**Hand-over after visit: cooling manifolds for a rack integrator**

The customer builds liquid-cooled server racks and wants a manifold pair for the back of each: one upright supply, one upright return, each with sixteen self-sealing server connections two rack units (88.9 mm) apart. About 1,000 pairs a year. It's a premium product: a leak costs them far more than the part, but they will compare prices.

- **Duty:** 25 kW a rack, shared evenly, at 1.2 l/min per kW. Water with 25% propylene glycol, 20 to 60 °C, running all year. The loop has copper cold plates with fine channels, so nothing wetted may corrode or shed.
- **Pressure:** 6 bar working; no burst below 18 bar.
- **Servers:** their hoses end in UQD02 sockets (plug nose 6.65 mm, opening stroke 7.1 mm).
- **Main hoses:** 1 1/4 inch, 32 mm bore, 45 mm outside, rising straight through the rack floor.
- **Rack:** 19 inch, 42 units (1,867 mm) inside. At the back are two rails for M6 bolts, their rows of EIA-310 holes 78 mm apart. The pair may take 160 mm of width and stand 110 mm off the rails. A flat panel lies level with the rail faces. Earth straps use M4 screws.
- **Mass:** 20 kg at most for the pair, dry.
- **Service:** servers are swapped with the rack running. The main hoses must go on and come off by hand, without tools, at working pressure, losing a few drops at most; the rest of the loop stays full.
- **Mix-ups:** crossing the main hoses must be impossible. On the server side, supply and return must be clear at a glance.
- **Air:** it must leave without anyone visiting the rack, and the way out must close for shipping and pressure tests.

We have what any fluid-fittings firm has: turning, milling, sheet and tube work, welding, assembly and leak testing, with outside suppliers for castings, forgings, extrusions, mouldings, springs, seals, hoses and finishing.

## Design

**What the rack asks**

25 kW at 1.2 l/min per kW is 30 l/min, or 1.9 a server. I size for 2.1 a server, 33.6 in all, which carries 28 kW. I rate the pair at 6.9 bar and check strength at three times that, 20.7 bar, so the customer's 6 and 18 bar both have margin. To keep losses low I want under 1.5 m/s in tube and hose.

**The tubes, and threads that don't fit their walls**

An aluminium extrusion would be light, but bare aluminium in a loop with copper is asking for corrosion. Everything wetted is therefore stainless steel, EPDM or polypropylene. A round tube bears pressure best, but each of its ports would need a saddle. A square one gives each port a flat seat, and the brackets a flat side.

I take stock 40 x 40 tube in 304. The flat walls bend most at the corners. At 18 bar a 2 mm wall sees 1.8 x 38² / 12 / 0.67 = 325 MPa, far over the 205 MPa yield. With 3 mm at 20.7 bar it is 2.07 x 37² / 12 / 1.5 = 157 MPa, plus 12 of plain tension: 169 MPa.

The branch plugs screw into straight-thread ports with an O-ring in a cone. The cone alone is 2.4 deep, so a 3 mm wall has no room for thread. Walls of 11.5 all round would hold it, but leave a 17 mm bore and weigh about 15 kg a tube, 30 kg the pair. So each port is a turned boss, laser welded into a 16 mm hole and tapped afterwards, when the weld can no longer distort the thread. Each tube then weighs about 5 kg. The bosses reach 7.5 into the bore and leave about 1,036 mm²: 0.54 m/s. The hose runs at 0.70.

A cap at the top and a block at the bottom carry the larger ports. They have spigots that enter the tube, and are TIG welded.

**Thirty-two small valves**

UQD02 fixes the nose and the stroke. I don't have its latch lengths, so I scale them from the next size, UQD04, by the stroke. They must be checked against the standard's drawing before release.

The body is turned from hexagon bar in 316 and loaded from the rear: poppet, spring, seat, then the rim is staked over the seat. The poppet comes from 4.2 square bar, whose corners guide it in a 6 mm bore while coolant passes the flats. The spring gives 0.9 N/mm x 9.9 mm = 9 N when shut, and pressure adds to it. The passage along its flats is 10.6 mm², or 3.3 m/s; round the head's O-ring, 4.2 across when free in a 5.3 bore, it is 8.2 mm², or 4.3 m/s. I estimate a loss of about 0.24 bar a plug. The tube's velocity head is only 150 Pa, so the branches should share evenly.

Standard sockets can't be keyed. I press a blue or red anodised ring on each plug, outside the coolant.

**Main hoses by hand, at pressure**

A ball valve and a screwed hose tail would need a spanner and spill what lies between. A push-on coupling seals on a nose; with a 28 mm nose at 6 bar the hand meets 370 N of pressure plus 155 N of springs. That's too much at the back of a rack.

So a sleeve with an M45 x 3 thread draws the halves together, and the hose doesn't turn. At 6.9 bar the load is 425 + 155 N, plus some 50 N of seal drag: 630 N. With 0.16 for lead and thread friction, and 0.1 on an acetal washer, the torque is 630 x (21.5 x 0.16 + 20 x 0.1) = 3.4 N·m, which a hand should manage on a 52 mm grip, though fingers have only 26 mm between the two sleeves.

Both halves have flat faces. A fixed stem in the socket pushes the plug's poppet 16 mm open, while the plug's nose pushes back the socket's ring-shaped plunger. Unscrewing shuts both after 16 mm, 5.3 turns; the thread is 20 long, so it still holds then. The mouths are 17 with an 8 mm stem in them, so coolant passes at 3.2 m/s, and at 3.3 round the poppet. That is fast, but over a short way.

To prevent crossing, two coupling sizes would double the parts. Instead the return's thread is left-hand, marked by a notch in the plug's hexagon. That adds one variant each of plug and sleeve. A crossed hose stops at the thread's start, more than 3 mm before it could open a valve.

The sleeve is aluminium, outside the seals, dyed blue or red. The main plug's thread is wider than its hexagon's corners, so it's turned from round bar and the hexagon milled. The hose tail comes from hexagon bar. The hose is crimped over eight barbs by a ferrule whose collar also closes into a groove in the tail.

**Air at the top**

A bleed screw would need a visit, so each tube ends in a float vent. A hollow polypropylene float of about 10 g hangs on a 5:1 lever with a rubber pad on a 0.5 mm orifice. Full of coolant, the cup lifts the float and shuts the pad. When air gathers, the float's 0.1 N becomes up to 0.5 N at the pad. Pressure holds the pad with 0.14 N over the bore, or 0.44 N if the pad seals only at the outer edge of the 0.9 mm rim, at 6.9 bar. That margin is thin: if the pad sticks, the nozzle's rim must shrink, or the float and its cup must grow. A screwed outlet cap with a rubber disc shuts the vent for shipping and tests; two turns open it.

**Hanging it in the rack**

The rails' rows of holes set the tubes 78 apart. Each tube has two brackets sawn from box section, 27.5 units apart, with feet 8 mm behind the tube, so the sleeves clear the panel by 2. Over 1,222 mm and 40 degrees the steel grows 0.83 mm. One slot pattern serves both ends: bolts in near holes reach the slots' inner ends and locate the upper bracket, while bolts in far holes leave the lower one 1 mm to slide. Two M4 holes in each bracket take earth straps.

**Making and assembling**

At 32,000 plugs a year, bar-fed turning suits bodies, poppets, seats and bosses. The couplings and vents, 2,000 of each, are turned too; moulds for the floats wouldn't pay. Spiders and levers are laser cut. The pads are moulded and the discs die-cut. O-rings, clips, pins and hose are bought, and springs are coiled.

Welding comes first, then tapping, flushing and passivating. Plugs, couplings and vents are built on the bench, screwed into the tubes with their O-rings, and the whole is leak tested, dried and capped.

**Check against the brief**

- Sixteen branches at 88.9 mm: met.
- 25 kW: met for flow, at 0.54 m/s in the tube and 0.70 in the hose. Losses and even sharing: to be tested.
- 6 bar working, 18 bar burst: plain tube wall met, at 169 MPa of 205; the wall round the 16 mm port holes isn't in that sum and must be worked out before release; welds and complete pair to be tested.
- 20 to 60 °C: met for growth. The float's long soak under hot pressure is to be tested.
- Nothing that corrodes or sheds: met by choice of base materials, and the aluminium and acetal stay dry; the black finish on the turned fittings is wetted too, and is to be tested.
- UQD02: nose and stroke met; latch lengths open, as above.
- Hose 32 x 45: met.
- Height: met, with 1,775 mm from opened vent to ferrule, in 1,867. The 92 left lets the hose end drop the 44 it needs to clear the plug.
- Width 144 of 160, depth 91 of 110: met.
- Mass 16.5 kg of 20: met.
- Hoses on and off by hand: 3.4 N·m by calculation; to be tested, with the spill, since fingers have only 26 mm between the sleeves and 2 behind them. If hands can't turn them, longer bracket feet must make room behind: the depth has 19 to spare.
- Servers swapped running, loop stays full: every connection shuts itself, but this is to be tested with UQD02 sockets once the latch lengths are confirmed. There's no drain valve; a spare hose end on the main plug empties a removed tube.
- Main hoses can't cross: met. Server hoses are told apart by colour only, so a careless hand can still cross them.
- Air leaves by itself: to be tested at 6.9 bar, because of the thin margin. Closing it: met for shipping; the disc's hold at test pressure is to be tested.
- M4 earth straps: met.
- Price: not costed. The coupling is our own, so the customer must buy its hose ends from us. Pair and hose ends are to be costed, and that tie put to the customer, before release.

design.py (build123d, millimetres) builds the pieces and their assembly, and ends with product, the parts list, where each made piece names the folder of its shop programs. Its other words: bodies: what moves as one, the first standing still; joins: how the copies of a body hold; joints: a tree, each at 0 in the pose drawn; flexible: thin and springy; stops: copies that meet at the end of a range; followers: pushed along until they touch; springs: their two ends; order: each copy with the way it comes from, and how far; show: about six seconds of the product at work; stands: false if it is held, hung or bolted down; mounted: what a wall, door or bench holds; yearly: how many are made in a year; spec: the ratings, loads, sizes and flows of such a product; tools: tool points with their payload. Part 1 of 2:

FILE: design.py
"""Round pieces stand on their own z axis; their outlines are lists of (diameter, z), z rising."""
from collections import namedtuple
from math import radians, sqrt, tan

from build123d import *


# Layout
U = 44.45  # rack unit, EIA-310
PORTS, PORT_PITCH = 16, 2 * U
SPACING = 78
TOP_END, BOTTOM_END = -55, 1423  # outer faces of cap and block, from the first port

# Straight threads with an O-ring: ports to ISO 11926-1, studs to ISO 11926-3
Thread = namedtuple("Thread", "d pitch core stud neck cone cone_depth cone_angle depth ring")
UNF_7_16 = Thread(11.11, 25.4 / 20, 9.9, 9.1, 9.25, 12.45, 2.4, 12, 11.5, (8.92, 1.83))
UNF_9_16 = Thread(14.29, 25.4 / 18, 12.9, 10, 12.24, 15.7, 2.5, 12, 13, (11.89, 1.98))
UN_1_5_16 = Thread(33.34, 25.4 / 12, 31.3, 15, 30.2, 35.55, 3.3, 15, 19, (29.74, 2.95))
CORNER_SLOPE, LEAD_IN = tan(radians(30)), tan(radians(15))  # of a hexagon's chamfers, and of the cones that O-rings enter

# Tube and what is welded to it
TUBE, TUBE_CORNER = 40, 3
TUBE_WALL = 3
SPIGOT, SPIGOT_CORNER = TUBE - 2 * TUBE_WALL - 0.6, 4
CAP_FLANGE, CAP_LENGTH = 6, UNF_9_16.depth
BLOCK_LENGTH, BLOCK_STEP, BLOCK_RISE, BLOCK_SPIGOT = 30, 19, 8, 3
TUBE_FROM, TUBE_TO = TOP_END + CAP_FLANGE, BOTTOM_END - BLOCK_LENGTH
BOSS_FLANGE, BOSS_PROUD = 18, 1
BOSS_HOLE, BOSS_LENGTH = 16, UNF_7_16.depth
BRACKET_LENGTH, BRACKET_WIDTH, BRACKET_HEIGHT, BRACKET_WALL = 48, 20, 25, 2
BRACKET_AT, STAND_OFF = (2 * U, 29.5 * U), 8  # the feet stand behind the tube, so that the fittings clear a flat panel
AXIS_HEIGHT = TUBE / 2 + STAND_OFF
# M6 bolts in EIA-310 holes: a near pair locates the upper bracket, a far pair lets the lower one slide as the tube grows
NEAR_HOLES, FAR_HOLES, GROWTH, BOLT_HOLE = 15.875, 28.575, 1, 6.6
BOLT_SLOT = ((FAR_HOLES - NEAR_HOLES) / 2 + GROWTH + BOLT_HOLE, BOLT_HOLE)
BOLT_X = [side * ((NEAR_HOLES + FAR_HOLES) / 4 + GROWTH / 2) for side in (-1, 1)]
KEY_HOLE, BOND_THREAD = 14, 4  # bolt, washer and key pass the one; the other is tapped for an earth strap

# Branch plug: OCP UQD02, nose 6.65 and stroke 7.1, tightened to 10 Nm; z = 0 is the port's face
PLUG_HEX, PLUG_HEX_TOP, PLUG_TIP = 14.29, 6, 42
NOSE, POPPET_STROKE = 6.65, 7.1
NOSE_LENGTH, LATCH_BEHIND, SOCKET_DEPTH = 11, 16.1, 20.1  # behind the tip: UQD04's lengths, scaled by the stroke
COLLAR, LATCH_GROOVE, LATCH_FLOOR = 11, 8, 1.2
LATCH_AT, RING_TOP = PLUG_TIP - LATCH_BEHIND, PLUG_TIP - SOCKET_DEPTH  # the ring ends where a server's socket seats
RING, RING_BORE, RING_PRESS = 14, 12, 0.02
RING_GROOVES = [(RING - 0.5, z, z + 1.5) for z in (10.5, 16)]
MOUTH, THROAT, PLUG_BORE = 3.75, 5.3, 6
MOUTH_CHAMFER, MOUTH_CHAMFER_LENGTH = 4.3, 0.8  # leads the poppet's O-ring in
POPPET_HEAD, POPPET_NECK, POPPET_SHOULDER, POPPET_LENGTH = 2.5, 2.6, 12.5, 20.5
POPPET_SQUARE, POPPET_GUIDE, POPPET_SLOT = 4.2, 5.9, 2  # coolant passes two slots and the square's four sides
SEAT, SEAT_BORE, SEAT_LENGTH, STAKE_BORE, STAKE = 7, 4, 2.5, 6.4, 0.5  # the stud's rim is staked over the seat
SEAT_AT = STAKE - UNF_7_16.stud
SEAT_TOP = SEAT_AT + SEAT_LENGTH

# Main coupling, flat-faced, drawn coupled: the sleeve screws it together and apart under pressure; z = 0 is the block's face
MAIN_HEX, MAIN_HEX_TOP = 38.1, 22
DRAW_THREAD, DRAW_PITCH, DRAW_CORE, DRAW_TO = 45, 3, 41.8, 51  # M45 x 3; the socket is drawn against its end
HANDS = (1, -1)  # right-hand on the supply, left-hand on the return: a crossed hose neither screws on nor opens
LEFT_HAND_NOTCH = (42, MAIN_HEX_TOP / 2 - 0.75, MAIN_HEX_TOP / 2 + 0.75)  # in the hexagon's corners
MAIN_NOSE, MAIN_TIP, MAIN_PLAY, NOSE_CHAMFER = 28, 74.5, 0.08, 1.5
MAIN_MOUTH, MAIN_FLARE, MAIN_SEAT, MAIN_BORE, MAIN_HEAD, MAIN_STROKE = 17, 17.8, 20, 24, 4.6, 16
MAIN_LEAD_IN, MAIN_LEAD_IN_LENGTH = 17.4, 0.5  # at the mouths of plug and plunger, which the stem and its O-ring cross
STEM_TIP, STEM_TIP_LENGTH = 16.3, 0.6  # finds the plug's mouth while the nose still has play in the socket's entry
VALVE_FACE = MAIN_TIP - MAIN_STROKE
MAIN_POPPET, MAIN_POPPET_BACK, MAIN_SHANK, MAIN_TAIL, MAIN_POPPET_LENGTH = 19, 8, 10.5, 6, 58
SPIDER_SEAT, SPIDER_AT, SPIDER_THICK, SPIDER_HUB, SPIDER_ARM, SPIDER_HOLE = 26, 17.5, 4, 15, 3.5, 6.08
SPIDER_PLAY = 0.15  # along the axis
CLIP_GROOVE, CLIP_SLOT, CLIP_THICK = 27.2, 1.3, 1.2  # DIN 472 26 x 1.2
E_CLIP, E_GROOVE, E_SLOT, E_THICK = 11, 5, 0.75, 0.7  # DIN 6799 5
SOCKET, SOCKET_ENTRY = 38, 28.4  # the wide entry lets the nose start askew, until the thread squares it
SOCKET_FLANGE, FLANGE_FROM, FLANGE_TO, SOCKET_LINE = 48.8, 63.3, 67, 83
SOCKET_BACK, SOCKET_HEX, SOCKET_HEX_TO, SOCKET_TO = 44, 41, 103, 106
SNAP_FLOOR, SNAP_SLOT, SNAP_THICK, SNAP_WIDTH = 36.8, 1.6, 1.5, 2.3  # flat wire snap ring SW 38
WASHER, WASHER_THICK = 41.5, 1.5  # ring and washer pass through the sleeve's thread
SNAP_AT = DRAW_TO + 2
WASHER_AT = SNAP_AT + SNAP_SLOT
LIP_AT = WASHER_AT + WASHER_THICK
CHAMBER, PLUNGER_LAND, PLUNGER_LENGTH, PLUNGER_SEAT, PLUNGER_RECESS = 30, 6, 11, 8, 26
STEM_NECK = 8  # the stem floats with its spider, so that the plunger centres it
SLEEVE, SLEEVE_FROM, SLEEVE_TO, SLEEVE_WAIST = 52, 31, 63, 47

# Hose end, from the socket's rear face
TAIL_HEX_TOP, FERRULE_AT, FERRULE, FERRULE_LENGTH, HOSE_END = 10, 12.5, 51, 104, 128
HOSE_BORE, HOSE = 32, 45
FERRULE_BLANK, FERRULE_BORE = 55, 42  # the crimp squeezes the hose's wall by 23%, on the barbs by 32%
FERRULE_COLLAR, TAIL_GROOVE, TAIL_COLLAR = 3, 35, 2
BARBS, BARB, BARB_PITCH, TAIL_LENGTH = 8, 33.2, 12, 117
TAIL_CLIP_AT = 4
TAIL_SPIDER_AT = TAIL_CLIP_AT + CLIP_SLOT + SPIDER_PLAY
HOSE_AT = FERRULE_AT + FERRULE_COLLAR + TAIL_COLLAR
PLUNGER_SPRING_TO = SOCKET_TO + TAIL_CLIP_AT + CLIP_SLOT - CLIP_THICK

# Float vent, drawn shut; z = 0 is the cap's face
VENT_HEX, VENT_HEX_TOP, CUP, COVER, COVER_FROM, COVER_TO = 22, 8, 36, 45, 35, 60
CUP_INLET, CUP_BORE, CUP_FLOOR, CUP_RIM = 8, 32, 11, 52
CUP_THREAD, CUP_PITCH, CUP_THREAD_FROM = 38, 1.5, 40
VALVE_FLANGE, VALVE_TOP, VALVE_FACE_AT, VALVE_RECESS, RECESS_DEPTH = 35.5, 55, 47, 24, 4.5
COVER_SEAL_ROOM, COVER_SEAL_DEPTH = 32.5, 1.6  # an O-ring keeps the cover tight when the outlet is shut
RIB_FOOT, RIB_GAP, RIB_SPAN, ORIFICE, ORIFICE_X = 42.5, 7, 12, 0.5, -10.4
NOZZLE, MOAT, MOAT_DEPTH = 0.9, 4.9, 0.5  # the pad seals on the nozzle's rim only
POCKET, POCKET_DEPTH = 6.5, 2  # room for the float's head
PIN, PIN_LENGTH, PIN_HOLE, PIVOT_X, PIVOT_Z = 1.5, 14, 1.55, -13, 44.7  # the cup's wall keeps the pin in
LEVER_THICK, LEVER_WIDTH, LEVER_LENGTH, EYE, EYE_ANGLE, FORK, FORK_FROM = 0.5, 6.6, 17, 0.8, 270, 2.6, 10.5
PAD, PAD_NECK, PAD_BARB, PAD_PRESS = 3.4, 1.6, 2.1, 0.15  # the pad is taller by its dent and the eye's play, and lands flat
FLOAT, FLOAT_TOP, FLOAT_DROP, FLOAT_STEM, FLOAT_NECK, FLOAT_CHANNEL = 30.5, 41.5, 4, 4, (2.2, 1.7), (5, 1.5)
FLOAT_BORE, FLOAT_ROOF, BASE_FLANGE, BASE_THICK = 24, 4, 3, 5  # hollow, it floats half under: 0.1 N to shut and to open
NIPPLE, NIPPLE_PITCH, NIPPLE_CORE, NIPPLE_LENGTH, NIPPLE_BORE, NIPPLE_TIP = 6, 0.75, 5.25, 10, 2.5, 4
OUTLET, OUTLET_LENGTH, OUTLET_THREAD, OUTLET_HOLE = 12, 13, 8, 1.5
DISC, DISC_THICK, DISC_PRESS = 5.4, 1.5, 0.3  # screwed home, the cap presses this disc on the nipple
DISC_AT = NIPPLE_LENGTH - DISC_PRESS
OUTLET_DEPTH, OUTLET_HOLE_AT = DISC_AT + DISC_THICK, DISC_AT - 1
LEVER_Z, PAD_ARM = PIVOT_Z + EYE, ORIFICE_X - PIVOT_X

# O-rings (bore, cord) and their grooves (floor diameter, from, to)
Seal = namedtuple("Seal", "ring floor start end")
POPPET_SEAL = Seal((2.1, 1), 2.2, -1.9, -0.6)
MAIN_SEAL = Seal((13.5, 2), 13.5, -3.6, -1)
PLUNGER_SEAL = Seal((27.5, 2.5), 32.3, VALVE_FACE + 1.2, VALVE_FACE + 4.5)
NOSE_SEAL = Seal(*PLUNGER_SEAL[:2], VALVE_FACE - 3.8, VALVE_FACE - 0.5)  # stays on the nose until both valves are shut
VALVE_SEAL = Seal((28.5, 2), 28.9, 48.1, 50.8)

# Springs: wire, outer diameter, active coils, free and fitted length
Spring = namedtuple("Spring", "wire outer coils free fitted")
POPPET_SPRING = Spring(0.7, 5.5, 21, 37.5, PLUG_TIP - POPPET_LENGTH - SEAT_TOP)
MAIN_SPRING = Spring(1.6, 15, 12, 66, VALVE_FACE - MAIN_POPPET_BACK - SPIDER_AT - SPIDER_THICK)
PLUNGER_SPRING = Spring(2, 25, 8, 84, PLUNGER_SPRING_TO - MAIN_TIP - PLUNGER_SEAT)


def corners(across_flats):
    return across_flats * 2 / sqrt(3)


def stud(t):
    """Chamfered tip, thread and the O-ring's neck, up to the face that seats."""
    tip, rise = 0.7 * t.pitch, (t.d - t.neck) / 2
    return [(t.d - 2 * tip, -t.stud), (t.d, tip - t.stud), (t.d, -t.cone_depth - rise), (t.neck, -t.cone_depth), (t.neck, 0)]


def port(t, face=0):
    """The O-ring's cone at the mouth of a port, from the thread's core outward."""
    foot = t.cone - 2 * t.cone_depth * tan(radians(t.cone_angle))
    return [(t.core, face - t.cone_depth - (foot - t.core) / 2), (foot, face - t.cone_depth), (t.cone, face)]


def hexagon(across_flats, top):
    """The outline that chamfers a hexagon's corners at both ends."""
    small, large = across_flats - 0.4, corners(across_flats)
    rise = (large - small) / 2 * CORNER_SLOPE
    return [(small, 0), (large, rise), (large, top - rise), (small, top)]


def cone(small, large):
    """Length of a lead-in between two diameters."""
    return (large - small) / 2 / LEAD_IN


def drill_cone(small, large):
    """Length of a drill's 118 degree point between two diameters."""
    return (large - small) / 2 / tan(radians(59))


BOSS_OUT = [(BOSS_HOLE - 1.1, -BOSS_LENGTH), (BOSS_HOLE - 0.1, 0.5 - BOSS_LENGTH), (BOSS_HOLE - 0.1, -BOSS_PROUD),
            (BOSS_FLANGE, -BOSS_PROUD), (BOSS_FLANGE, 0)]

LATCH_DEPTH, SWELL = (COLLAR - LATCH_GROOVE) / 2, (COLLAR - NOSE) / 2
PLUG_LATCH = [(COLLAR, LATCH_AT - LATCH_FLOOR / 2 - LATCH_DEPTH), (LATCH_GROOVE, LATCH_AT - LATCH_FLOOR / 2),
              (LATCH_GROOVE, LATCH_AT + LATCH_FLOOR / 2), (COLLAR, LATCH_AT + LATCH_FLOOR / 2 + LATCH_DEPTH)]
PLUG_OUT = [*stud(UNF_7_16), *hexagon(PLUG_HEX, PLUG_HEX_TOP), (RING_BORE + RING_PRESS, PLUG_HEX_TOP),
            (RING_BORE + RING_PRESS, RING_TOP - 1), (COLLAR, RING_TOP), *PLUG_LATCH, (COLLAR, PLUG_TIP - NOSE_LENGTH - SWELL),
            (NOSE, PLUG_TIP - NOSE_LENGTH), (NOSE, PLUG_TIP - 0.7), (NOSE - 0.6, PLUG_TIP)]
CHAMFER_AT = PLUG_TIP - POPPET_HEAD - MOUTH_CHAMFER_LENGTH
THROAT_END = CHAMFER_AT - drill_cone(MOUTH_CHAMFER, THROAT)
PLUG_IN = [(SEAT, -UNF_7_16.stud), (SEAT, SEAT_TOP), (PLUG_BORE, SEAT_TOP), (PLUG_BORE, PLUG_TIP - POPPET_SHOULDER),
           (THROAT, PLUG_TIP - POPPET_SHOULDER), (THROAT, THROAT_END), (MOUTH_CHAMFER, CHAMFER_AT),
           (MOUTH, PLUG_TIP - POPPET_HEAD), (MOUTH, PLUG_TIP)]
POPPET_OUT = [(POPPET_GUIDE, -POPPET_LENGTH), (POPPET_GUIDE, -POPPET_SHOULDER), (POPPET_NECK, -POPPET_SHOULDER),
              (POPPET_NECK, -POPPET_HEAD), (MOUTH - 0.07, -POPPET_HEAD), (MOUTH - 0.07, 0)]
SEAT_OUT = [(SEAT - 0.08, 0), (SEAT - 0.08, SEAT_LENGTH - 0.2), (SEAT - 0.48, SEAT_LENGTH)]
RING_OUT = [(RING, PLUG_HEX_TOP), (RING, RING_TOP - 0.5), (RING - 1, RING_TOP)]

NOSE_D, HEAD_D, MAIN_NECK = MAIN_NOSE - MAIN_PLAY, MAIN_MOUTH - MAIN_PLAY, MAIN_HEX - 0.4
NOSE_END, DRAW_CHAMFER = NOSE_D - 2 * NOSE_CHAMFER * LEAD_IN, 0.6 * DRAW_PITCH
MAIN_PLUG_OUT = [*stud(UN_1_5_16), *hexagon(MAIN_HEX, MAIN_HEX_TOP), (MAIN_NECK, SLEEVE_FROM - (DRAW_THREAD - MAIN_NECK) / 2),
                 (DRAW_THREAD, SLEEVE_FROM), (DRAW_THREAD, DRAW_TO - DRAW_CHAMFER), (DRAW_THREAD - 2 * DRAW_CHAMFER, DRAW_TO),
                 (NOSE_D, DRAW_TO), (NOSE_D, MAIN_TIP - NOSE_CHAMFER), (NOSE_END, MAIN_TIP)]
FLARE_END = MAIN_HEAD + cone(MAIN_MOUTH, MAIN_FLARE)  # behind the mouth: a gentle cone for the O-ring, then the poppet's stop at 45 degrees
MAIN_SEAT_AT = MAIN_TIP - FLARE_END - (MAIN_SEAT - MAIN_FLARE) / 2
SPIDER_STOP = SPIDER_AT + SPIDER_THICK + SPIDER_PLAY
MAIN_PLUG_IN = [(SPIDER_SEAT, -UN_1_5_16.stud), (SPIDER_SEAT, SPIDER_STOP), (MAIN_BORE, SPIDER_STOP),
                (MAIN_BORE, MAIN_SEAT_AT - drill_cone(MAIN_SEAT, MAIN_BORE)), (MAIN_SEAT, MAIN_SEAT_AT),
                (MAIN_FLARE, MAIN_TIP - FLARE_END), (MAIN_MOUTH, MAIN_TIP - MAIN_HEAD),
                (MAIN_MOUTH, MAIN_TIP - MAIN_LEAD_IN_LENGTH), (MAIN_LEAD_IN, MAIN_TIP)]
SHANK_END = -MAIN_POPPET_BACK - MAIN_SPRING.fitted + 1
MAIN_POPPET_OUT = [(MAIN_TAIL - 1, -MAIN_POPPET_LENGTH), (MAIN_TAIL, 0.5 - MAIN_POPPET_LENGTH), (MAIN_TAIL, SHANK_END),
                   (MAIN_SHANK, SHANK_END), (MAIN_SHANK, -MAIN_POPPET_BACK), (MAIN_POPPET, -MAIN_POPPET_BACK),
                   (MAIN_POPPET, -FLARE_END - (MAIN_POPPET - MAIN_FLARE) / 2), (HEAD_D, (MAIN_FLARE - HEAD_D) / 2 - FLARE_END), (HEAD_D, 0)]
STEM_FOOT = VALVE_FACE - SOCKET_TO - TAIL_SPIDER_AT
E_CLIP_AT = STEM_FOOT - SPIDER_THICK - SPIDER_PLAY - E_SLOT
STEM_GROOVE = (E_GROOVE, E_CLIP_AT, E_CLIP_AT + E_SLOT)
STEM_OUT = [(MAIN_TAIL, E_CLIP_AT - 1.5), (MAIN_TAIL, STEM_FOOT), (STEM_NECK, STEM_FOOT),
            (STEM_NECK, -MAIN_HEAD - 3), (HEAD_D, -MAIN_HEAD), (HEAD_D, -STEM_TIP_LENGTH), (STEM_TIP, 0)]
PLUNGER_OUT = [(NOSE_END, 0), (NOSE_D, NOSE_CHAMFER), (NOSE_D, PLUNGER_LAND), (CHAMBER - 0.1, PLUNGER_LAND), (CHAMBER - 0.1, PLUNGER_LENGTH)]
PLUNGER_IN = [(MAIN_LEAD_IN, 0), (MAIN_MOUTH, MAIN_LEAD_IN_LENGTH), (MAIN_MOUTH, MAIN_HEAD), (MAIN_FLARE, FLARE_END),
              (MAIN_FLARE + 2 * (PLUNGER_SEAT - FLARE_END), PLUNGER_SEAT), (PLUNGER_RECESS, PLUNGER_SEAT), (PLUNGER_RECESS, PLUNGER_LENGTH)]
SOCKET_END = SOCKET_HEX - 0.4
SOCKET_OUT = [(SOCKET - 1, DRAW_TO), (SOCKET, DRAW_TO + 0.5), (SOCKET, FLANGE_FROM), (SOCKET_FLANGE, FLANGE_FROM),
              (SOCKET_FLANGE, FLANGE_TO - 1), (SOCKET_FLANGE - 2, FLANGE_TO), (SOCKET_BACK, FLANGE_TO), (SOCKET_BACK, SOCKET_HEX_TO - 1),
              (SOCKET_END, SOCKET_HEX_TO), (SOCKET_END, SOCKET_TO)]
SOCKET_MOUTH = [(SOCKET_ENTRY + 2, DRAW_TO), (SOCKET_ENTRY, DRAW_TO + 1.7), (SOCKET_ENTRY, NOSE_SEAL.start),
                (MAIN_NOSE, NOSE_SEAL.end), (MAIN_NOSE, VALVE_FACE + PLUNGER_LAND)]
SOCKET_REAR = [(CHAMBER, VALVE_FACE + PLUNGER_LAND), (CHAMBER, SOCKET_TO - UN_1_5_16.depth - 4),
               (UN_1_5_16.core, SOCKET_TO - UN_1_5_16.depth - 3), *port(UN_1_5_16, SOCKET_TO)]
SOCKET_LINE_GROOVE = (SOCKET_END, SOCKET_LINE - 1, SOCKET_LINE + 1)
SNAP_GROOVE = (SNAP_FLOOR, SNAP_AT, WASHER_AT)
WASHER_BORE, LIP_BORE = SOCKET + 0.2, SOCKET + 0.3
SLEEVE_GRIP = [(SLEEVE, SLEEVE_WAIST - 2.5), (SLEEVE - 1.6, SLEEVE_WAIST - 1), (SLEEVE - 1.6, SLEEVE_WAIST + 1), (SLEEVE, SLEEVE_WAIST + 2.5)]
SLEEVE_OUT = [(SLEEVE - 3, SLEEVE_FROM), (SLEEVE, SLEEVE_FROM + 3), *SLEEVE_GRIP, (SLEEVE, SLEEVE_TO - 2), (SLEEVE - 1.4, SLEEVE_TO)]
SLEEVE_IN = [(DRAW_THREAD, SLEEVE_FROM), (DRAW_THREAD, DRAW_TO), (DRAW_CORE, DRAW_TO), (DRAW_CORE, LIP_AT), (LIP_BORE, LIP_AT), (LIP_BORE, SLEEVE_TO)]
SLEEVE_RELIEF = (DRAW_THREAD + 0.4, DRAW_TO, LIP_AT - 0.3)
BARB_TEETH = [point for z in range(TAIL_LENGTH - BARBS * BARB_PITCH, TAIL_LENGTH, BARB_PITCH)
              for point in ((HOSE_BORE, z), (BARB, z + 0.8), (BARB, z + 2), (HOSE_BORE, z + 8))]
TAIL_OUT = [*stud(UN_1_5_16), *hexagon(MAIN_HEX, TAIL_HEX_TOP), (MAIN_NECK, HOSE_AT), (HOSE_BORE, HOSE_AT),
            *BARB_TEETH, (HOSE_BORE - 2, TAIL_LENGTH)]
FERRULE_GROOVE = (TAIL_GROOVE, FERRULE_AT - 0.5, FERRULE_AT + FERRULE_COLLAR)
FERRULE_OUT = [(FERRULE, 0), (FERRULE, FERRULE_LENGTH)]

FERRULE_IN = [(TAIL_GROOVE, 0), (TAIL_GROOVE, FERRULE_COLLAR), (FERRULE_BORE, FERRULE_COLLAR),
              (FERRULE_BORE, FERRULE_LENGTH - 4), (FERRULE_BORE + 2, FERRULE_LENGTH)]
TAIL_IN = [(SPIDER_SEAT, -UN_1_5_16.stud), (SPIDER_SEAT, TAIL_SPIDER_AT + SPIDER_THICK),
           (MAIN_BORE, TAIL_SPIDER_AT + SPIDER_THICK), (MAIN_BORE, TAIL_LENGTH)]

CUP_OUT = [*stud(UNF_9_16), *hexagon(VENT_HEX, VENT_HEX_TOP)[:2], (corners(VENT_HEX), VENT_HEX_TOP), (CUP - 2, VENT_HEX_TOP),
           (CUP, VENT_HEX_TOP + 1), (CUP, CUP_THREAD_FROM - 1), (CUP_THREAD, CUP_THREAD_FROM), (CUP_THREAD, CUP_RIM - 1), (CUP, CUP_RIM)]
CUP_IN = [(CUP_INLET, -UNF_9_16.stud), (CUP_INLET, CUP_FLOOR), (CUP_BORE, CUP_FLOOR), (CUP_BORE, CUP_RIM - 1), (CUP_BORE + 1, CUP_RIM)]
VALVE_OUT = [(CUP_BORE - 0.1, RIB_FOOT), (CUP_BORE - 0.1, CUP_RIM), (VALVE_FLANGE, CUP_RIM), (VALVE_FLANGE, VALVE_TOP)]
VALVE_IN = [(0, RIB_FOOT), (0, VALVE_TOP - RECESS_DEPTH), (VALVE_RECESS, VALVE_TOP - RECESS_DEPTH),
            (VALVE_RECESS, VALVE_TOP - COVER_SEAL_DEPTH), (COVER_SEAL_ROOM, VALVE_TOP - COVER_SEAL_DEPTH), (COVER_SEAL_ROOM, VALVE_TOP)]
NIPPLE_TOP, NIPPLE_NECK, COVER_CORE = COVER_TO + NIPPLE_LENGTH, NIPPLE - 1.2, CUP_THREAD - CUP_PITCH
COVER_OUT = [(COVER - 2, COVER_FROM), (COVER, COVER_FROM + 1), (COVER, COVER_TO - 2.5), (COVER - 5, COVER_TO), (NIPPLE_NECK, COVER_TO),
             (NIPPLE_NECK, COVER_TO + 1.5), (NIPPLE, COVER_TO + 2.1), (NIPPLE, NIPPLE_TOP - 3.5), (NIPPLE_TIP, NIPPLE_TOP - 2.5),
             (NIPPLE_TIP, NIPPLE_TOP)]
COVER_IN = [(CUP_THREAD, COVER_FROM), (CUP_THREAD, CUP_RIM), (COVER_CORE, CUP_RIM), (COVER_CORE, VALVE_TOP),
            (NIPPLE_BORE, VALVE_TOP), (NIPPLE_BORE, NIPPLE_TOP)]
COVER_RELIEF = (CUP_THREAD + 0.3, CUP_RIM, VALVE_TOP - 0.5)
OUTLET_OUT = [(OUTLET, 0), (OUTLET, OUTLET_LENGTH - 1), (OUTLET - 2, OUTLET_LENGTH)]
OUTLET_IN = [(NIPPLE, 0), (NIPPLE, OUTLET_THREAD), (NIPPLE_CORE, OUTLET_THREAD), (NIPPLE_CORE, OUTLET_DEPTH), (0, OUTLET_DEPTH), (0, OUTLET_LENGTH)]
FLOAT_FOOT = CUP_FLOOR + FLOAT_DROP
FLOAT_RIM, FLOAT_HEAD = FLOAT_FOOT + BASE_FLANGE, LEVER_Z + FLOAT_NECK[1] + 1
FLOAT_OUT = [(FLOAT, FLOAT_RIM), (FLOAT, FLOAT_TOP - 1), (FLOAT - 2, FLOAT_TOP), (FLOAT_STEM, FLOAT_TOP), (FLOAT_STEM, FLOAT_HEAD)]
FLOAT_IN = [(FLOAT_BORE, FLOAT_RIM), (FLOAT_BORE, FLOAT_TOP - FLOAT_ROOF), (0, FLOAT_TOP - FLOAT_ROOF), (0, FLOAT_HEAD)]
BASE_OUT = [(FLOAT, FLOAT_FOOT), (FLOAT, FLOAT_RIM), (FLOAT_BORE, FLOAT_RIM), (FLOAT_BORE, FLOAT_FOOT + BASE_THICK - 0.5),
            (FLOAT_BORE - 1, FLOAT_FOOT + BASE_THICK)]
FLOAT_GROOVE = (FLOAT_NECK[0], LEVER_Z, LEVER_Z + FLOAT_NECK[1])
PAD_OUT = [(PAD_NECK - 0.4, -1.2), (PAD_BARB, -0.3), (PAD_BARB, 0), (PAD_NECK, 0), (PAD_NECK, LEVER_THICK),
           (PAD, LEVER_THICK), (PAD, VALVE_FACE_AT - LEVER_Z + PAD_PRESS)]


def section(outside, inside=0):
    """Half section of a round piece; inside is an outline, or the diameter of a plain bore."""
    if not isinstance(inside, list):
        inside = [(inside, outside[0][1]), (inside, outside[-1][1])]
    with BuildSketch(Plane.XZ) as sketch:
        Polygon(*[(d / 2, z) for d, z in outside + inside[::-1]], align=None)
    return sketch.sketch


def band(d, start, end, other):
    """Half section of a groove or a sleeve between two diameters."""
    return section([(max(d, other), start), (max(d, other), end)], min(d, other))


def hex_bar(across_flats):
    with BuildSketch() as sketch:
        RegularPolygon(across_flats / 2, 6, major_radius=False)
    return sketch.sketch


def port_section(t, length, face=0):
    """What a port takes out of its piece: cone, thread, and the core hole beyond."""
    cone_foot, mouth = port(t, face)[1:]
    thread = [(t.d, face - t.depth), (t.d, cone_foot[1] - (cone_foot[0] - t.d) / 2), cone_foot, mouth]
    return section([(t.core, face - length), (t.core, face - t.depth)] + thread if length > t.depth else thread)


def make_tube():
    with BuildPart() as tube:
        with BuildSketch(Plane.YZ.offset(TUBE_FROM)):
            RectangleRounded(TUBE, TUBE, TUBE_CORNER)
            Rectangle(TUBE - 2 * TUBE_WALL, TUBE - 2 * TUBE_WALL, mode=Mode.SUBTRACT)
        extrude(amount=TUBE_TO - TUBE_FROM)
        with Locations(*[(i * PORT_PITCH, 0, TUBE / 2) for i in range(PORTS)]):
            Hole(BOSS_HOLE / 2, depth=TUBE_WALL)
    return tube.part


def make_port_boss():
    with BuildPart() as boss:
        revolve(section(BOSS_OUT))
        revolve(port_section(UNF_7_16, BOSS_LENGTH), mode=Mode.SUBTRACT)
    return boss.part


def make_top_cap():
    with BuildPart() as cap:
        with BuildSketch():
            RectangleRounded(TUBE, TUBE, TUBE_CORNER)
        extrude(amount=-CAP_FLANGE)
        with BuildSketch():
            RectangleRounded(SPIGOT, SPIGOT, SPIGOT_CORNER)
        extrude(amount=-CAP_LENGTH)
        revolve(port_section(UNF_9_16, CAP_LENGTH), mode=Mode.SUBTRACT)
    return cap.part


def make_end_block():
    with BuildPart() as block:
        with BuildSketch(), Locations((BLOCK_RISE / 2, 0)):
            RectangleRounded(TUBE + BLOCK_RISE, TUBE, TUBE_CORNER)
        extrude(amount=-BLOCK_STEP)
        with BuildSketch():
            RectangleRounded(TUBE, TUBE, TUBE_CORNER)
        extrude(amount=-BLOCK_LENGTH)
        with BuildSketch():
            RectangleRounded(SPIGOT, SPIGOT, SPIGOT_CORNER)
        extrude(amount=-BLOCK_LENGTH - BLOCK_SPIGOT)
        revolve(port_section(UN_1_5_16, BLOCK_LENGTH + BLOCK_SPIGOT), mode=Mode.SUBTRACT)
    return block.part


def make_bracket():
    with BuildPart() as bracket:
        with BuildSketch(Plane.YZ):
            RectangleRounded(BRACKET_WIDTH, BRACKET_HEIGHT, BRACKET_WALL)
            Rectangle(BRACKET_WIDTH - 2 * BRACKET_WALL, BRACKET_HEIGHT - 2 * BRACKET_WALL, mode=Mode.SUBTRACT)
        extrude(amount=BRACKET_LENGTH / 2, both=True)
        with Locations(*[(x, 0, BRACKET_HEIGHT / 2) for x in BOLT_X]):
            Hole(KEY_HOLE / 2, depth=BRACKET_WALL)
        with BuildSketch(), Locations(*[(x, 0) for x in BOLT_X]):
            SlotOverall(*BOLT_SLOT)
        extrude(amount=-BRACKET_HEIGHT, mode=Mode.SUBTRACT)
        with BuildSketch(Plane.XZ), Locations(*[(x, 0) for x in BOLT_X]):
            Circle(BOND_THREAD / 2)
        extrude(amount=BRACKET_WIDTH, mode=Mode.SUBTRACT)
    return bracket.part


def make_plug_body(staked=True):
    with BuildPart() as body:
        revolve(section(PLUG_OUT, PLUG_IN))
        extrude(hex_bar(PLUG_HEX), PLUG_TIP, both=True, mode=Mode.INTERSECT)
        if staked:
            revolve(band(STAKE_BORE, -UNF_7_16.stud, SEAT_AT, SEAT))
    return body.part


def make_colour_ring():
    with BuildPart() as ring:
        revolve(section(RING_OUT, RING_BORE))
        for groove in RING_GROOVES:
            revolve(band(*groove, RING + 1), mode=Mode.SUBTRACT)
    return ring.part


def make_poppet():
    with BuildPart() as poppet:
        revolve(section(POPPET_OUT))
        revolve(band(*POPPET_SEAL[1:], MOUTH), mode=Mode.SUBTRACT)
        Box(POPPET_SQUARE, POPPET_SQUARE, 2 * POPPET_LENGTH, mode=Mode.INTERSECT)
        with Locations((0, 0, -POPPET_LENGTH)), PolarLocations(0, 2, angular_range=180):
            Box(POPPET_GUIDE, POPPET_SLOT, 2 * POPPET_SLOT, mode=Mode.SUBTRACT)
    return poppet.part


def make_spring_seat():
    with BuildPart() as seat:
        revolve(section(SEAT_OUT, SEAT_BORE))
    return seat.part


def make_main_plug(hand=1):
    with BuildPart() as plug:
        revolve(section(MAIN_PLUG_OUT, MAIN_PLUG_IN))
        with BuildSketch():
            Circle(SLEEVE / 2)
            add(hex_bar(MAIN_HEX), mode=Mode.SUBTRACT)
        extrude(amount=MAIN_HEX_TOP, mode=Mode.SUBTRACT)
        revolve(band(CLIP_GROOVE, SPIDER_AT - CLIP_SLOT, SPIDER_AT, MAIN_BORE), mode=Mode.SUBTRACT)
        if hand < 0:
            revolve(band(*LEFT_HAND_NOTCH, SLEEVE), mode=Mode.SUBTRACT)
    return plug.part


def make_main_poppet():
    with BuildPart() as poppet:
        revolve(section(MAIN_POPPET_OUT))
        revolve(band(*MAIN_SEAL[1:], MAIN_MOUTH), mode=Mode.SUBTRACT)
    return poppet.part


def make_spider(hole=SPIDER_HOLE):
    """Guides the main poppet's tail, or carries the socket's stem; coolant passes between its arms."""
    with BuildPart() as spider:
        with BuildSketch():
            with PolarLocations(0, 2, angular_range=180):
                Rectangle(SPIDER_SEAT, SPIDER_ARM)
            Circle(SPIDER_HUB / 2)
            Circle(SPIDER_SEAT / 2 - 0.2, mode=Mode.INTERSECT)
            Circle(hole / 2, mode=Mode.SUBTRACT)
        extrude(amount=SPIDER_THICK)
    return spider.part


def make_socket():
    with BuildPart() as socket:
        revolve(section(SOCKET_OUT, SOCKET_MOUTH + SOCKET_REAR))
        revolve(port_section(UN_1_5_16, UN_1_5_16.depth, SOCKET_TO), mode=Mode.SUBTRACT)
        for seal in (NOSE_SEAL, PLUNGER_SEAL):
            revolve(band(*seal[1:], MAIN_BORE), mode=Mode.SUBTRACT)
        revolve(band(*SOCKET_LINE_GROOVE, SLEEVE), mode=Mode.SUBTRACT)
        revolve(band(*SNAP_GROOVE, SLEEVE), mode=Mode.SUBTRACT)
        with BuildSketch(Plane.XY.offset(FLANGE_TO)):
            Circle(SLEEVE / 2)
            add(hex_bar(SOCKET_HEX), mode=Mode.SUBTRACT)
        extrude(amount=SOCKET_TO - FLANGE_TO, mode=Mode.SUBTRACT)
    return socket.part


def make_stem():
    with BuildPart() as stem:
        revolve(section(STEM_OUT))
        revolve(band(*MAIN_SEAL[1:], MAIN_MOUTH), mode=Mode.SUBTRACT)
        revolve(band(*STEM_GROOVE, STEM_NECK), mode=Mode.SUBTRACT)
    return stem.part


def make_plunger():
    with BuildPart() as plunger:
        revolve(section(PLUNGER_OUT, PLUNGER_IN))
    return plunger.part


def make_sleeve():
    with BuildPart() as sleeve:
        revolve(section(SLEEVE_OUT, SLEEVE_IN))
        revolve(band(*SLEEVE_RELIEF, SOCKET), mode=Mode.SUBTRACT)
    return sleeve.part


def make_thrust_washer():
    with BuildPart() as washer:
        revolve(band(WASHER, 0, WASHER_THICK, WASHER_BORE))
    return washer.part


def make_hose_tail():
    with BuildPart() as tail:
        revolve(section(TAIL_OUT, TAIL_IN))
        extrude(hex_bar(MAIN_HEX), TAIL_LENGTH, both=True, mode=Mode.INTERSECT)
        revolve(band(*FERRULE_GROOVE, FERRULE), mode=Mode.SUBTRACT)
        revolve(band(CLIP_GROOVE, TAIL_CLIP_AT, TAIL_CLIP_AT + CLIP_SLOT, MAIN_BORE), mode=Mode.SUBTRACT)
    return tail.part


def make_ferrule(outside=FERRULE_OUT, inside=FERRULE_IN):
    """Its collar is turned on; the crimp closes it into the tail's groove."""
    with BuildPart() as ferrule:
        revolve(section(outside, inside))
    return ferrule.part


def make_vent_cup():
    with BuildPart() as cup:
        revolve(section(CUP_OUT, CUP_IN))
        with BuildSketch():
            Circle(CUP / 2)
            add(hex_bar(VENT_HEX), mode=Mode.SUBTRACT)
        extrude(amount=VENT_HEX_TOP, mode=Mode.SUBTRACT)
    return cup.part

def make_valve_cap():
    with BuildPart() as cap:
        revolve(section(VALVE_OUT, VALVE_IN))
        revolve(band(*VALVE_SEAL[1:], CUP_BORE), mode=Mode.SUBTRACT)
        with BuildSketch(Plane.XY.offset(RIB_FOOT)):  # two ribs are left, to carry the lever
            Circle(CUP / 2)
            with GridLocations(0, (RIB_SPAN + RIB_GAP) / 2, 1, 2):
                Rectangle(CUP, (RIB_SPAN - RIB_GAP) / 2, mode=Mode.SUBTRACT)
        extrude(amount=VALVE_FACE_AT - RIB_FOOT, mode=Mode.SUBTRACT)
        with BuildSketch(Plane.XY.offset(VALVE_FACE_AT)), Locations((ORIFICE_X, 0)):
            Circle(MOAT / 2)
            Circle(NOZZLE / 2, mode=Mode.SUBTRACT)
        extrude(amount=MOAT_DEPTH, mode=Mode.SUBTRACT)
        with Locations((0, 0, VALVE_FACE_AT)):
            Hole(POCKET / 2, depth=POCKET_DEPTH)
        with Locations((ORIFICE_X, 0, VALVE_TOP)):
            Hole(ORIFICE / 2)
        with Locations(Plane.XZ), Locations((PIVOT_X, PIVOT_Z)):
            Hole(PIN_HOLE / 2)
    return cap.part


def make_vent_cover():
    with BuildPart() as cover:
        revolve(section(COVER_OUT, COVER_IN))
        revolve(band(*COVER_RELIEF, CUP), mode=Mode.SUBTRACT)
    return cover.part


def make_outlet_cap():
    with BuildPart() as cap:
        revolve(section(OUTLET_OUT, OUTLET_IN))
        with Locations(Plane.XZ), Locations((0, OUTLET_HOLE_AT)):
            Hole(OUTLET_HOLE / 2)
    return cap.part


def make_outlet_disc():
    with BuildPart() as disc:
        with BuildSketch():
            Circle(DISC / 2)
        extrude(amount=DISC_THICK)
    return disc.part


def make_float():
    with BuildPart() as body:
        revolve(section(FLOAT_OUT, FLOAT_IN))
        revolve(band(*FLOAT_GROOVE, FLOAT), mode=Mode.SUBTRACT)
    return body.part


def make_float_base():
    with BuildPart() as base:
        revolve(section(BASE_OUT))
        with Locations((0, 0, FLOAT_FOOT)):  # keeps the inlet open when the float lies on it
            Box(CUP, FLOAT_CHANNEL[0], 2 * FLOAT_CHANNEL[1], mode=Mode.SUBTRACT)
    return base.part


def make_lever():
    """A strip with a curled eye; z = 0 is its underside, and the eye lies under x = 0."""
    with BuildPart() as lever:
        with BuildSketch():
            Rectangle(LEVER_LENGTH, LEVER_WIDTH, align=(Align.MIN, Align.CENTER))
            with Locations((PAD_ARM, 0)):
                Circle(PAD_NECK / 2, mode=Mode.SUBTRACT)
            with Locations((LEVER_LENGTH, 0)):
                SlotOverall(2 * (LEVER_LENGTH - FORK_FROM), FORK, mode=Mode.SUBTRACT)
        extrude(amount=LEVER_THICK)
        revolve(lever.faces().sort_by(Axis.X)[0], Axis((0, 0, -EYE), (0, -1, 0)), EYE_ANGLE)
    return lever.part


def make_pad():
    with BuildPart() as pad:
        revolve(section(PAD_OUT))
    return pad.part


def make_spring(spring):
    with BuildPart() as coil:
        revolve(band(spring.outer, 0, spring.fitted, spring.outer - 2 * spring.wire))
    return coil.part


def make_o_ring(bore, cord):
    with BuildPart() as ring:
        Torus((bore + cord) / 2, cord / 2)
    return ring.part


def make_snap_ring():
    with BuildPart() as ring:
        revolve(band(SNAP_FLOOR, -SNAP_THICK, 0, SNAP_FLOOR + 2 * SNAP_WIDTH), revolution_arc=352)
    return ring.part


def make_circlip():
    with BuildPart() as clip:
        with BuildSketch():
            Circle(CLIP_GROOVE / 2)
            with Locations((0, -0.6)):
                Circle(CLIP_GROOVE / 2 - 2.2, mode=Mode.SUBTRACT)
            with GridLocations(9.5, 0, 2, 1), Locations((0, -9.9)):
                Circle(2.1)
                Circle(1, mode=Mode.SUBTRACT)  # for the pliers
            Rectangle(5.3, CLIP_GROOVE, align=(Align.CENTER, Align.MAX), mode=Mode.SUBTRACT)
        extrude(amount=-CLIP_THICK)
    return clip.part


def make_e_clip():
    with BuildPart() as clip:
        with BuildSketch():
            Circle(E_CLIP / 2)
            Circle(E_GROOVE / 2, mode=Mode.SUBTRACT)
            Rectangle(0.82 * E_GROOVE, E_CLIP, align=(Align.CENTER, Align.MAX), mode=Mode.SUBTRACT)
        extrude(amount=E_THICK)
    return clip.part


def make_pin():
    with BuildPart() as pin:
        Cylinder(PIN / 2, PIN_LENGTH, align=(Align.CENTER, Align.CENTER, Align.MIN))
        chamfer(pin.edges().filter_by(GeomType.CIRCLE), PIN / 10)
    return pin.part


def make_hose():
    with BuildPart() as hose:
        revolve(band(HOSE, HOSE_AT, HOSE_END, HOSE_BORE))
    return hose.part


# Places: the supply lies in front, the return behind it
TUBES = [Pos(0, y, AXIS_HEIGHT) for y in (0, SPACING)]
BRANCHES = [tube * Pos(i * PORT_PITCH, 0, TUBE / 2 + BOSS_PROUD) for tube in TUBES for i in range(PORTS)]
BRACKETS = [tube * Pos(x, -(TUBE + BRACKET_WIDTH) / 2, BRACKET_HEIGHT / 2 - AXIS_HEIGHT) for tube in TUBES for x in BRACKET_AT]
MAINS = [tube * Plane((BOTTOM_END, 0, 0), x_dir=(0, 0, 1), z_dir=(1, 0, 0)).location for tube in TUBES]
VENTS = [tube * Plane((TOP_END, 0, 0), x_dir=(0, -1, 0), z_dir=(-1, 0, 0)).location for tube in TUBES]
TURNED_OVER = Rot(180, 0, 0)


def copies(piece, places, z=0):
    return [place * Pos(0, 0, z) * piece for place in places]


def port_rings(t, places, face=0):
    return copies(make_o_ring(*t.ring), places, face - t.cone_depth / 2)


def groove_rings(seal, places, z=0):
    return copies(make_o_ring(*seal.ring), places, z + (seal.start + seal.end) / 2)


if __name__ == "__main__":
    stems = [main * Pos(0, 0, VALVE_FACE) * TURNED_OVER for main in MAINS]
    assembly = Compound(children=[
        *copies(make_tube(), TUBES),  # Tube
        *copies(make_port_boss(), BRANCHES),  # Port boss
        *copies(make_top_cap(), VENTS),  # Top cap
        *copies(make_end_block(), MAINS),  # End block
        *copies(make_bracket(), BRACKETS),  # Bracket
        *copies(make_plug_body(), BRANCHES),  # Plug body
        *copies(make_colour_ring(), BRANCHES[:PORTS]),  # Blue ring
        *copies(make_colour_ring(), BRANCHES[PORTS:]),  # Red ring
        *port_rings(UNF_7_16, BRANCHES),  # Port O-ring
        *copies(make_poppet(), BRANCHES, PLUG_TIP),  # Poppet
        *groove_rings(POPPET_SEAL, BRANCHES, PLUG_TIP),  # Poppet O-ring
        *copies(make_spring(POPPET_SPRING), BRANCHES, SEAT_TOP),  # Poppet spring
        *copies(make_spring_seat(), BRANCHES, SEAT_AT),  # Spring seat
        *copies(make_main_plug(HANDS[0]), MAINS[:1]),  # Main plug
        *copies(make_main_plug(HANDS[1]), MAINS[1:]),  # Left-hand main plug
        *port_rings(UN_1_5_16, MAINS),  # Main port O-ring
        *port_rings(UN_1_5_16, MAINS, SOCKET_TO),  # Main port O-ring
        *copies(make_main_poppet(), MAINS, VALVE_FACE),  # Main poppet
        *groove_rings(MAIN_SEAL, MAINS, VALVE_FACE),  # Valve O-ring
        *groove_rings(MAIN_SEAL, stems),  # Valve O-ring
        *copies(make_spring(MAIN_SPRING), MAINS, SPIDER_AT + SPIDER_THICK),  # Main poppet spring
        *copies(make_spider(), [main * Rot(0, 0, 45) for main in MAINS], SPIDER_AT),  # Spider
        *copies(make_spider(), [main * Rot(0, 0, 45) for main in MAINS], SOCKET_TO + TAIL_SPIDER_AT),  # Spider
        *copies(make_circlip(), MAINS, SPIDER_AT),  # Circlip
        *copies(make_circlip(), MAINS, PLUNGER_SPRING_TO + CLIP_THICK),  # Circlip
        *copies(make_socket(), MAINS),  # Socket
        *groove_rings(NOSE_SEAL, MAINS),  # Socket O-ring
        *groove_rings(PLUNGER_SEAL, MAINS),  # Socket O-ring
        *copies(make_sleeve(), MAINS[:1]),  # Blue sleeve
        *copies(make_sleeve(), MAINS[1:]),  # Red sleeve
        *copies(make_thrust_washer(), MAINS, WASHER_AT),  # Thrust washer
        *copies(make_snap_ring(), MAINS, WASHER_AT),  # Snap ring
        *copies(make_stem(), stems),  # Stem
        *copies(make_e_clip(), stems, E_CLIP_AT),  # E-clip
        *copies(make_plunger(), MAINS, MAIN_TIP),  # Plunger
        *copies(make_spring(PLUNGER_SPRING), MAINS, MAIN_TIP + PLUNGER_SEAT),  # Plunger spring
        *copies(make_hose_tail(), MAINS, SOCKET_TO),  # Hose tail
        *copies(make_hose(), MAINS, SOCKET_TO),  # Hose
        *copies(make_ferrule(), MAINS, SOCKET_TO + FERRULE_AT),  # Ferrule
        *copies(make_vent_cup(), VENTS),  # Vent cup
        *port_rings(UNF_9_16, VENTS),  # Vent port O-ring
        *copies(make_float(), VENTS),  # Float
        *copies(make_float_base(), VENTS),  # Float base
        *copies(make_valve_cap(), VENTS),  # Valve cap
        *groove_rings(VALVE_SEAL, VENTS),  # Valve cap O-ring
        *copies(make_o_ring(*VALVE_SEAL.ring), VENTS, VALVE_TOP - COVER_SEAL_DEPTH / 2),  # Valve cap O-ring
        *copies(make_lever(), [vent * Pos(PIVOT_X, 0) for vent in VENTS], LEVER_Z),  # Lever
        *copies(make_pad(), [vent * Pos(ORIFICE_X, 0) for vent in VENTS], LEVER_Z),  # Pad
        *copies(make_pin(), [vent * Pos(PIVOT_X, PIN_LENGTH / 2, PIVOT_Z) * Rot(90, 0, 0) for vent in VENTS]),  # Pin
        *copies(make_vent_cover(), VENTS),  # Vent cover
        *copies(make_outlet_cap(), VENTS, COVER_TO),  # Outlet cap
        *copies(make_outlet_disc(), VENTS, COVER_TO + DISC_AT),  # Outlet disc
    ])


def made(folder, material="stainless steel 316", finish="stainless steel", **more):
    return {"folder": folder, "material": material, "finish": finish, **more}


def o_ring(bore, cord):
    return {"bought": f"ORING {bore}x{cord}", "material": "rubber EPDM", "finish": "black EPDM rubber"}


def thread(male, d, pitch, start, end):
    return {"male": male, "d": d, "pitch": pitch, "from": [0, 0, start], "to": [0, 0, end]}


def stud_thread(t):
    return thread(True, t.d, t.pitch, -t.cone_depth, -t.stud)


def port_thread(t, face=0):
    return thread(False, t.d, t.pitch, face - t.cone_depth, face - t.depth)


def point(place, z=0, x=0):
    return list((place * Pos(x, 0, z)).position)


def put(way, travel, *names):
    return {"put": list(names), "from": way, "travel": travel}


def slide(name, on, at, axis, start, end, **more):
    """A slide that moves the body of the same name."""
    return {"name": name, "type": "slide", "on": on, "moves": name, "at": at, "axis": axis, "range": [start, end], **more}


def screw(name, at, way, pitch, travel):
    """A nut on the frame that comes off toward way; a negative pitch is left-handed."""
    axis = way if pitch > 0 else [-part for part in way]
    return {"name": name, "type": "screw", "on": "frame", "moves": name, "at": at, "axis": axis, "pitch": pitch,
            "range": [0, 360 * travel / abs(pitch)], "comes_out": True}


def spring(copy, place, fixed, start, moving, end):
    return {"copy": copy, "from": [fixed, point(place, start)], "to": [moving, point(place, end)]}


def flow(lpm, ends, hand, valve, is_open, is_shut):
    """From the first end to the second in the supply, and back in the return."""
    inlet, outlet = ends[::hand]
    return {"of": "PG25", "bar": RATED_BAR, "lpm": lpm, "in": inlet, "out": outlet, "open": {valve: is_open}, "shut": {valve: is_shut}}


BRANCH_LPM, RATED_BAR = 2.1, 6.9
HOSE_MOUTH, PLUG_MOUTH, IN_TUBE = SOCKET_TO + HOSE_END - 3, PLUG_TIP - 0.3, -BLOCK_LENGTH - 20
UNCOUPLE, OUTLET_OPEN = 30, 720
UNSCREWED = 360 * UNCOUPLE / DRAW_PITCH
UP, DOWN, RIGHT, LEFT, FRONT = [0, 0, 1], [0, 0, -1], [1, 0, 0], [-1, 0, 0], [0, -1, 0]
SS304, ALUMINIUM, BLACK = "stainless steel 304", "aluminium 6061-T6", "blackened steel"
COLOUR_RINGS = [f"{colour} ring-{i + 1}" for colour in ("Blue", "Red") for i in range(PORTS)]
SLEEVES, MAIN_PLUGS = ["Blue sleeve-1", "Red sleeve-1"], ["Main plug-1", "Left-hand main plug-1"]
bodies, joins, joints, stops, followers, springs, order, flows = {"frame": []}, [], [], [], [], [], [], []

# A branch plug is loaded from the rear; a server's socket pushes its poppet open
for n, place in enumerate(BRANCHES, 1):
    poppet, body, seat = f"poppet {n}", f"Plug body-{n}", f"Spring seat-{n}"
    bodies[poppet] = [f"Poppet-{n}", f"Poppet O-ring-{n}"]
    joins += [[body, seat, "stake"], [COLOUR_RINGS[n - 1], body, "press"]]  # the ring goes on a knurl
    # The range is the socket's stroke; a probe could push on by 4, until the spring is solid
    joints.append(slide(poppet, "frame", point(place, PLUG_TIP), DOWN, 0, POPPET_STROKE, holds_by="load"))
    stops.append({"joint": poppet, "at": 0, "between": [f"Poppet-{n}", body]})
    springs.append(spring(f"Poppet spring-{n}", place, "frame", SEAT_TOP, poppet, PLUG_TIP - POPPET_LENGTH))
    order += [{"group": poppet, "steps": [{"put": [f"Poppet-{n}"]}, put(UP, 5, f"Poppet O-ring-{n}")]},
              {"group": f"plug {n}", "steps": [{"put": [body]}, put(DOWN, 50, f"@{poppet}"), put(DOWN, 35, f"Poppet spring-{n}"),
                                               put(DOWN, 5, seat), put(UP, 35, COLOUR_RINGS[n - 1]), put(DOWN, 12, f"Port O-ring-{n}")]}]
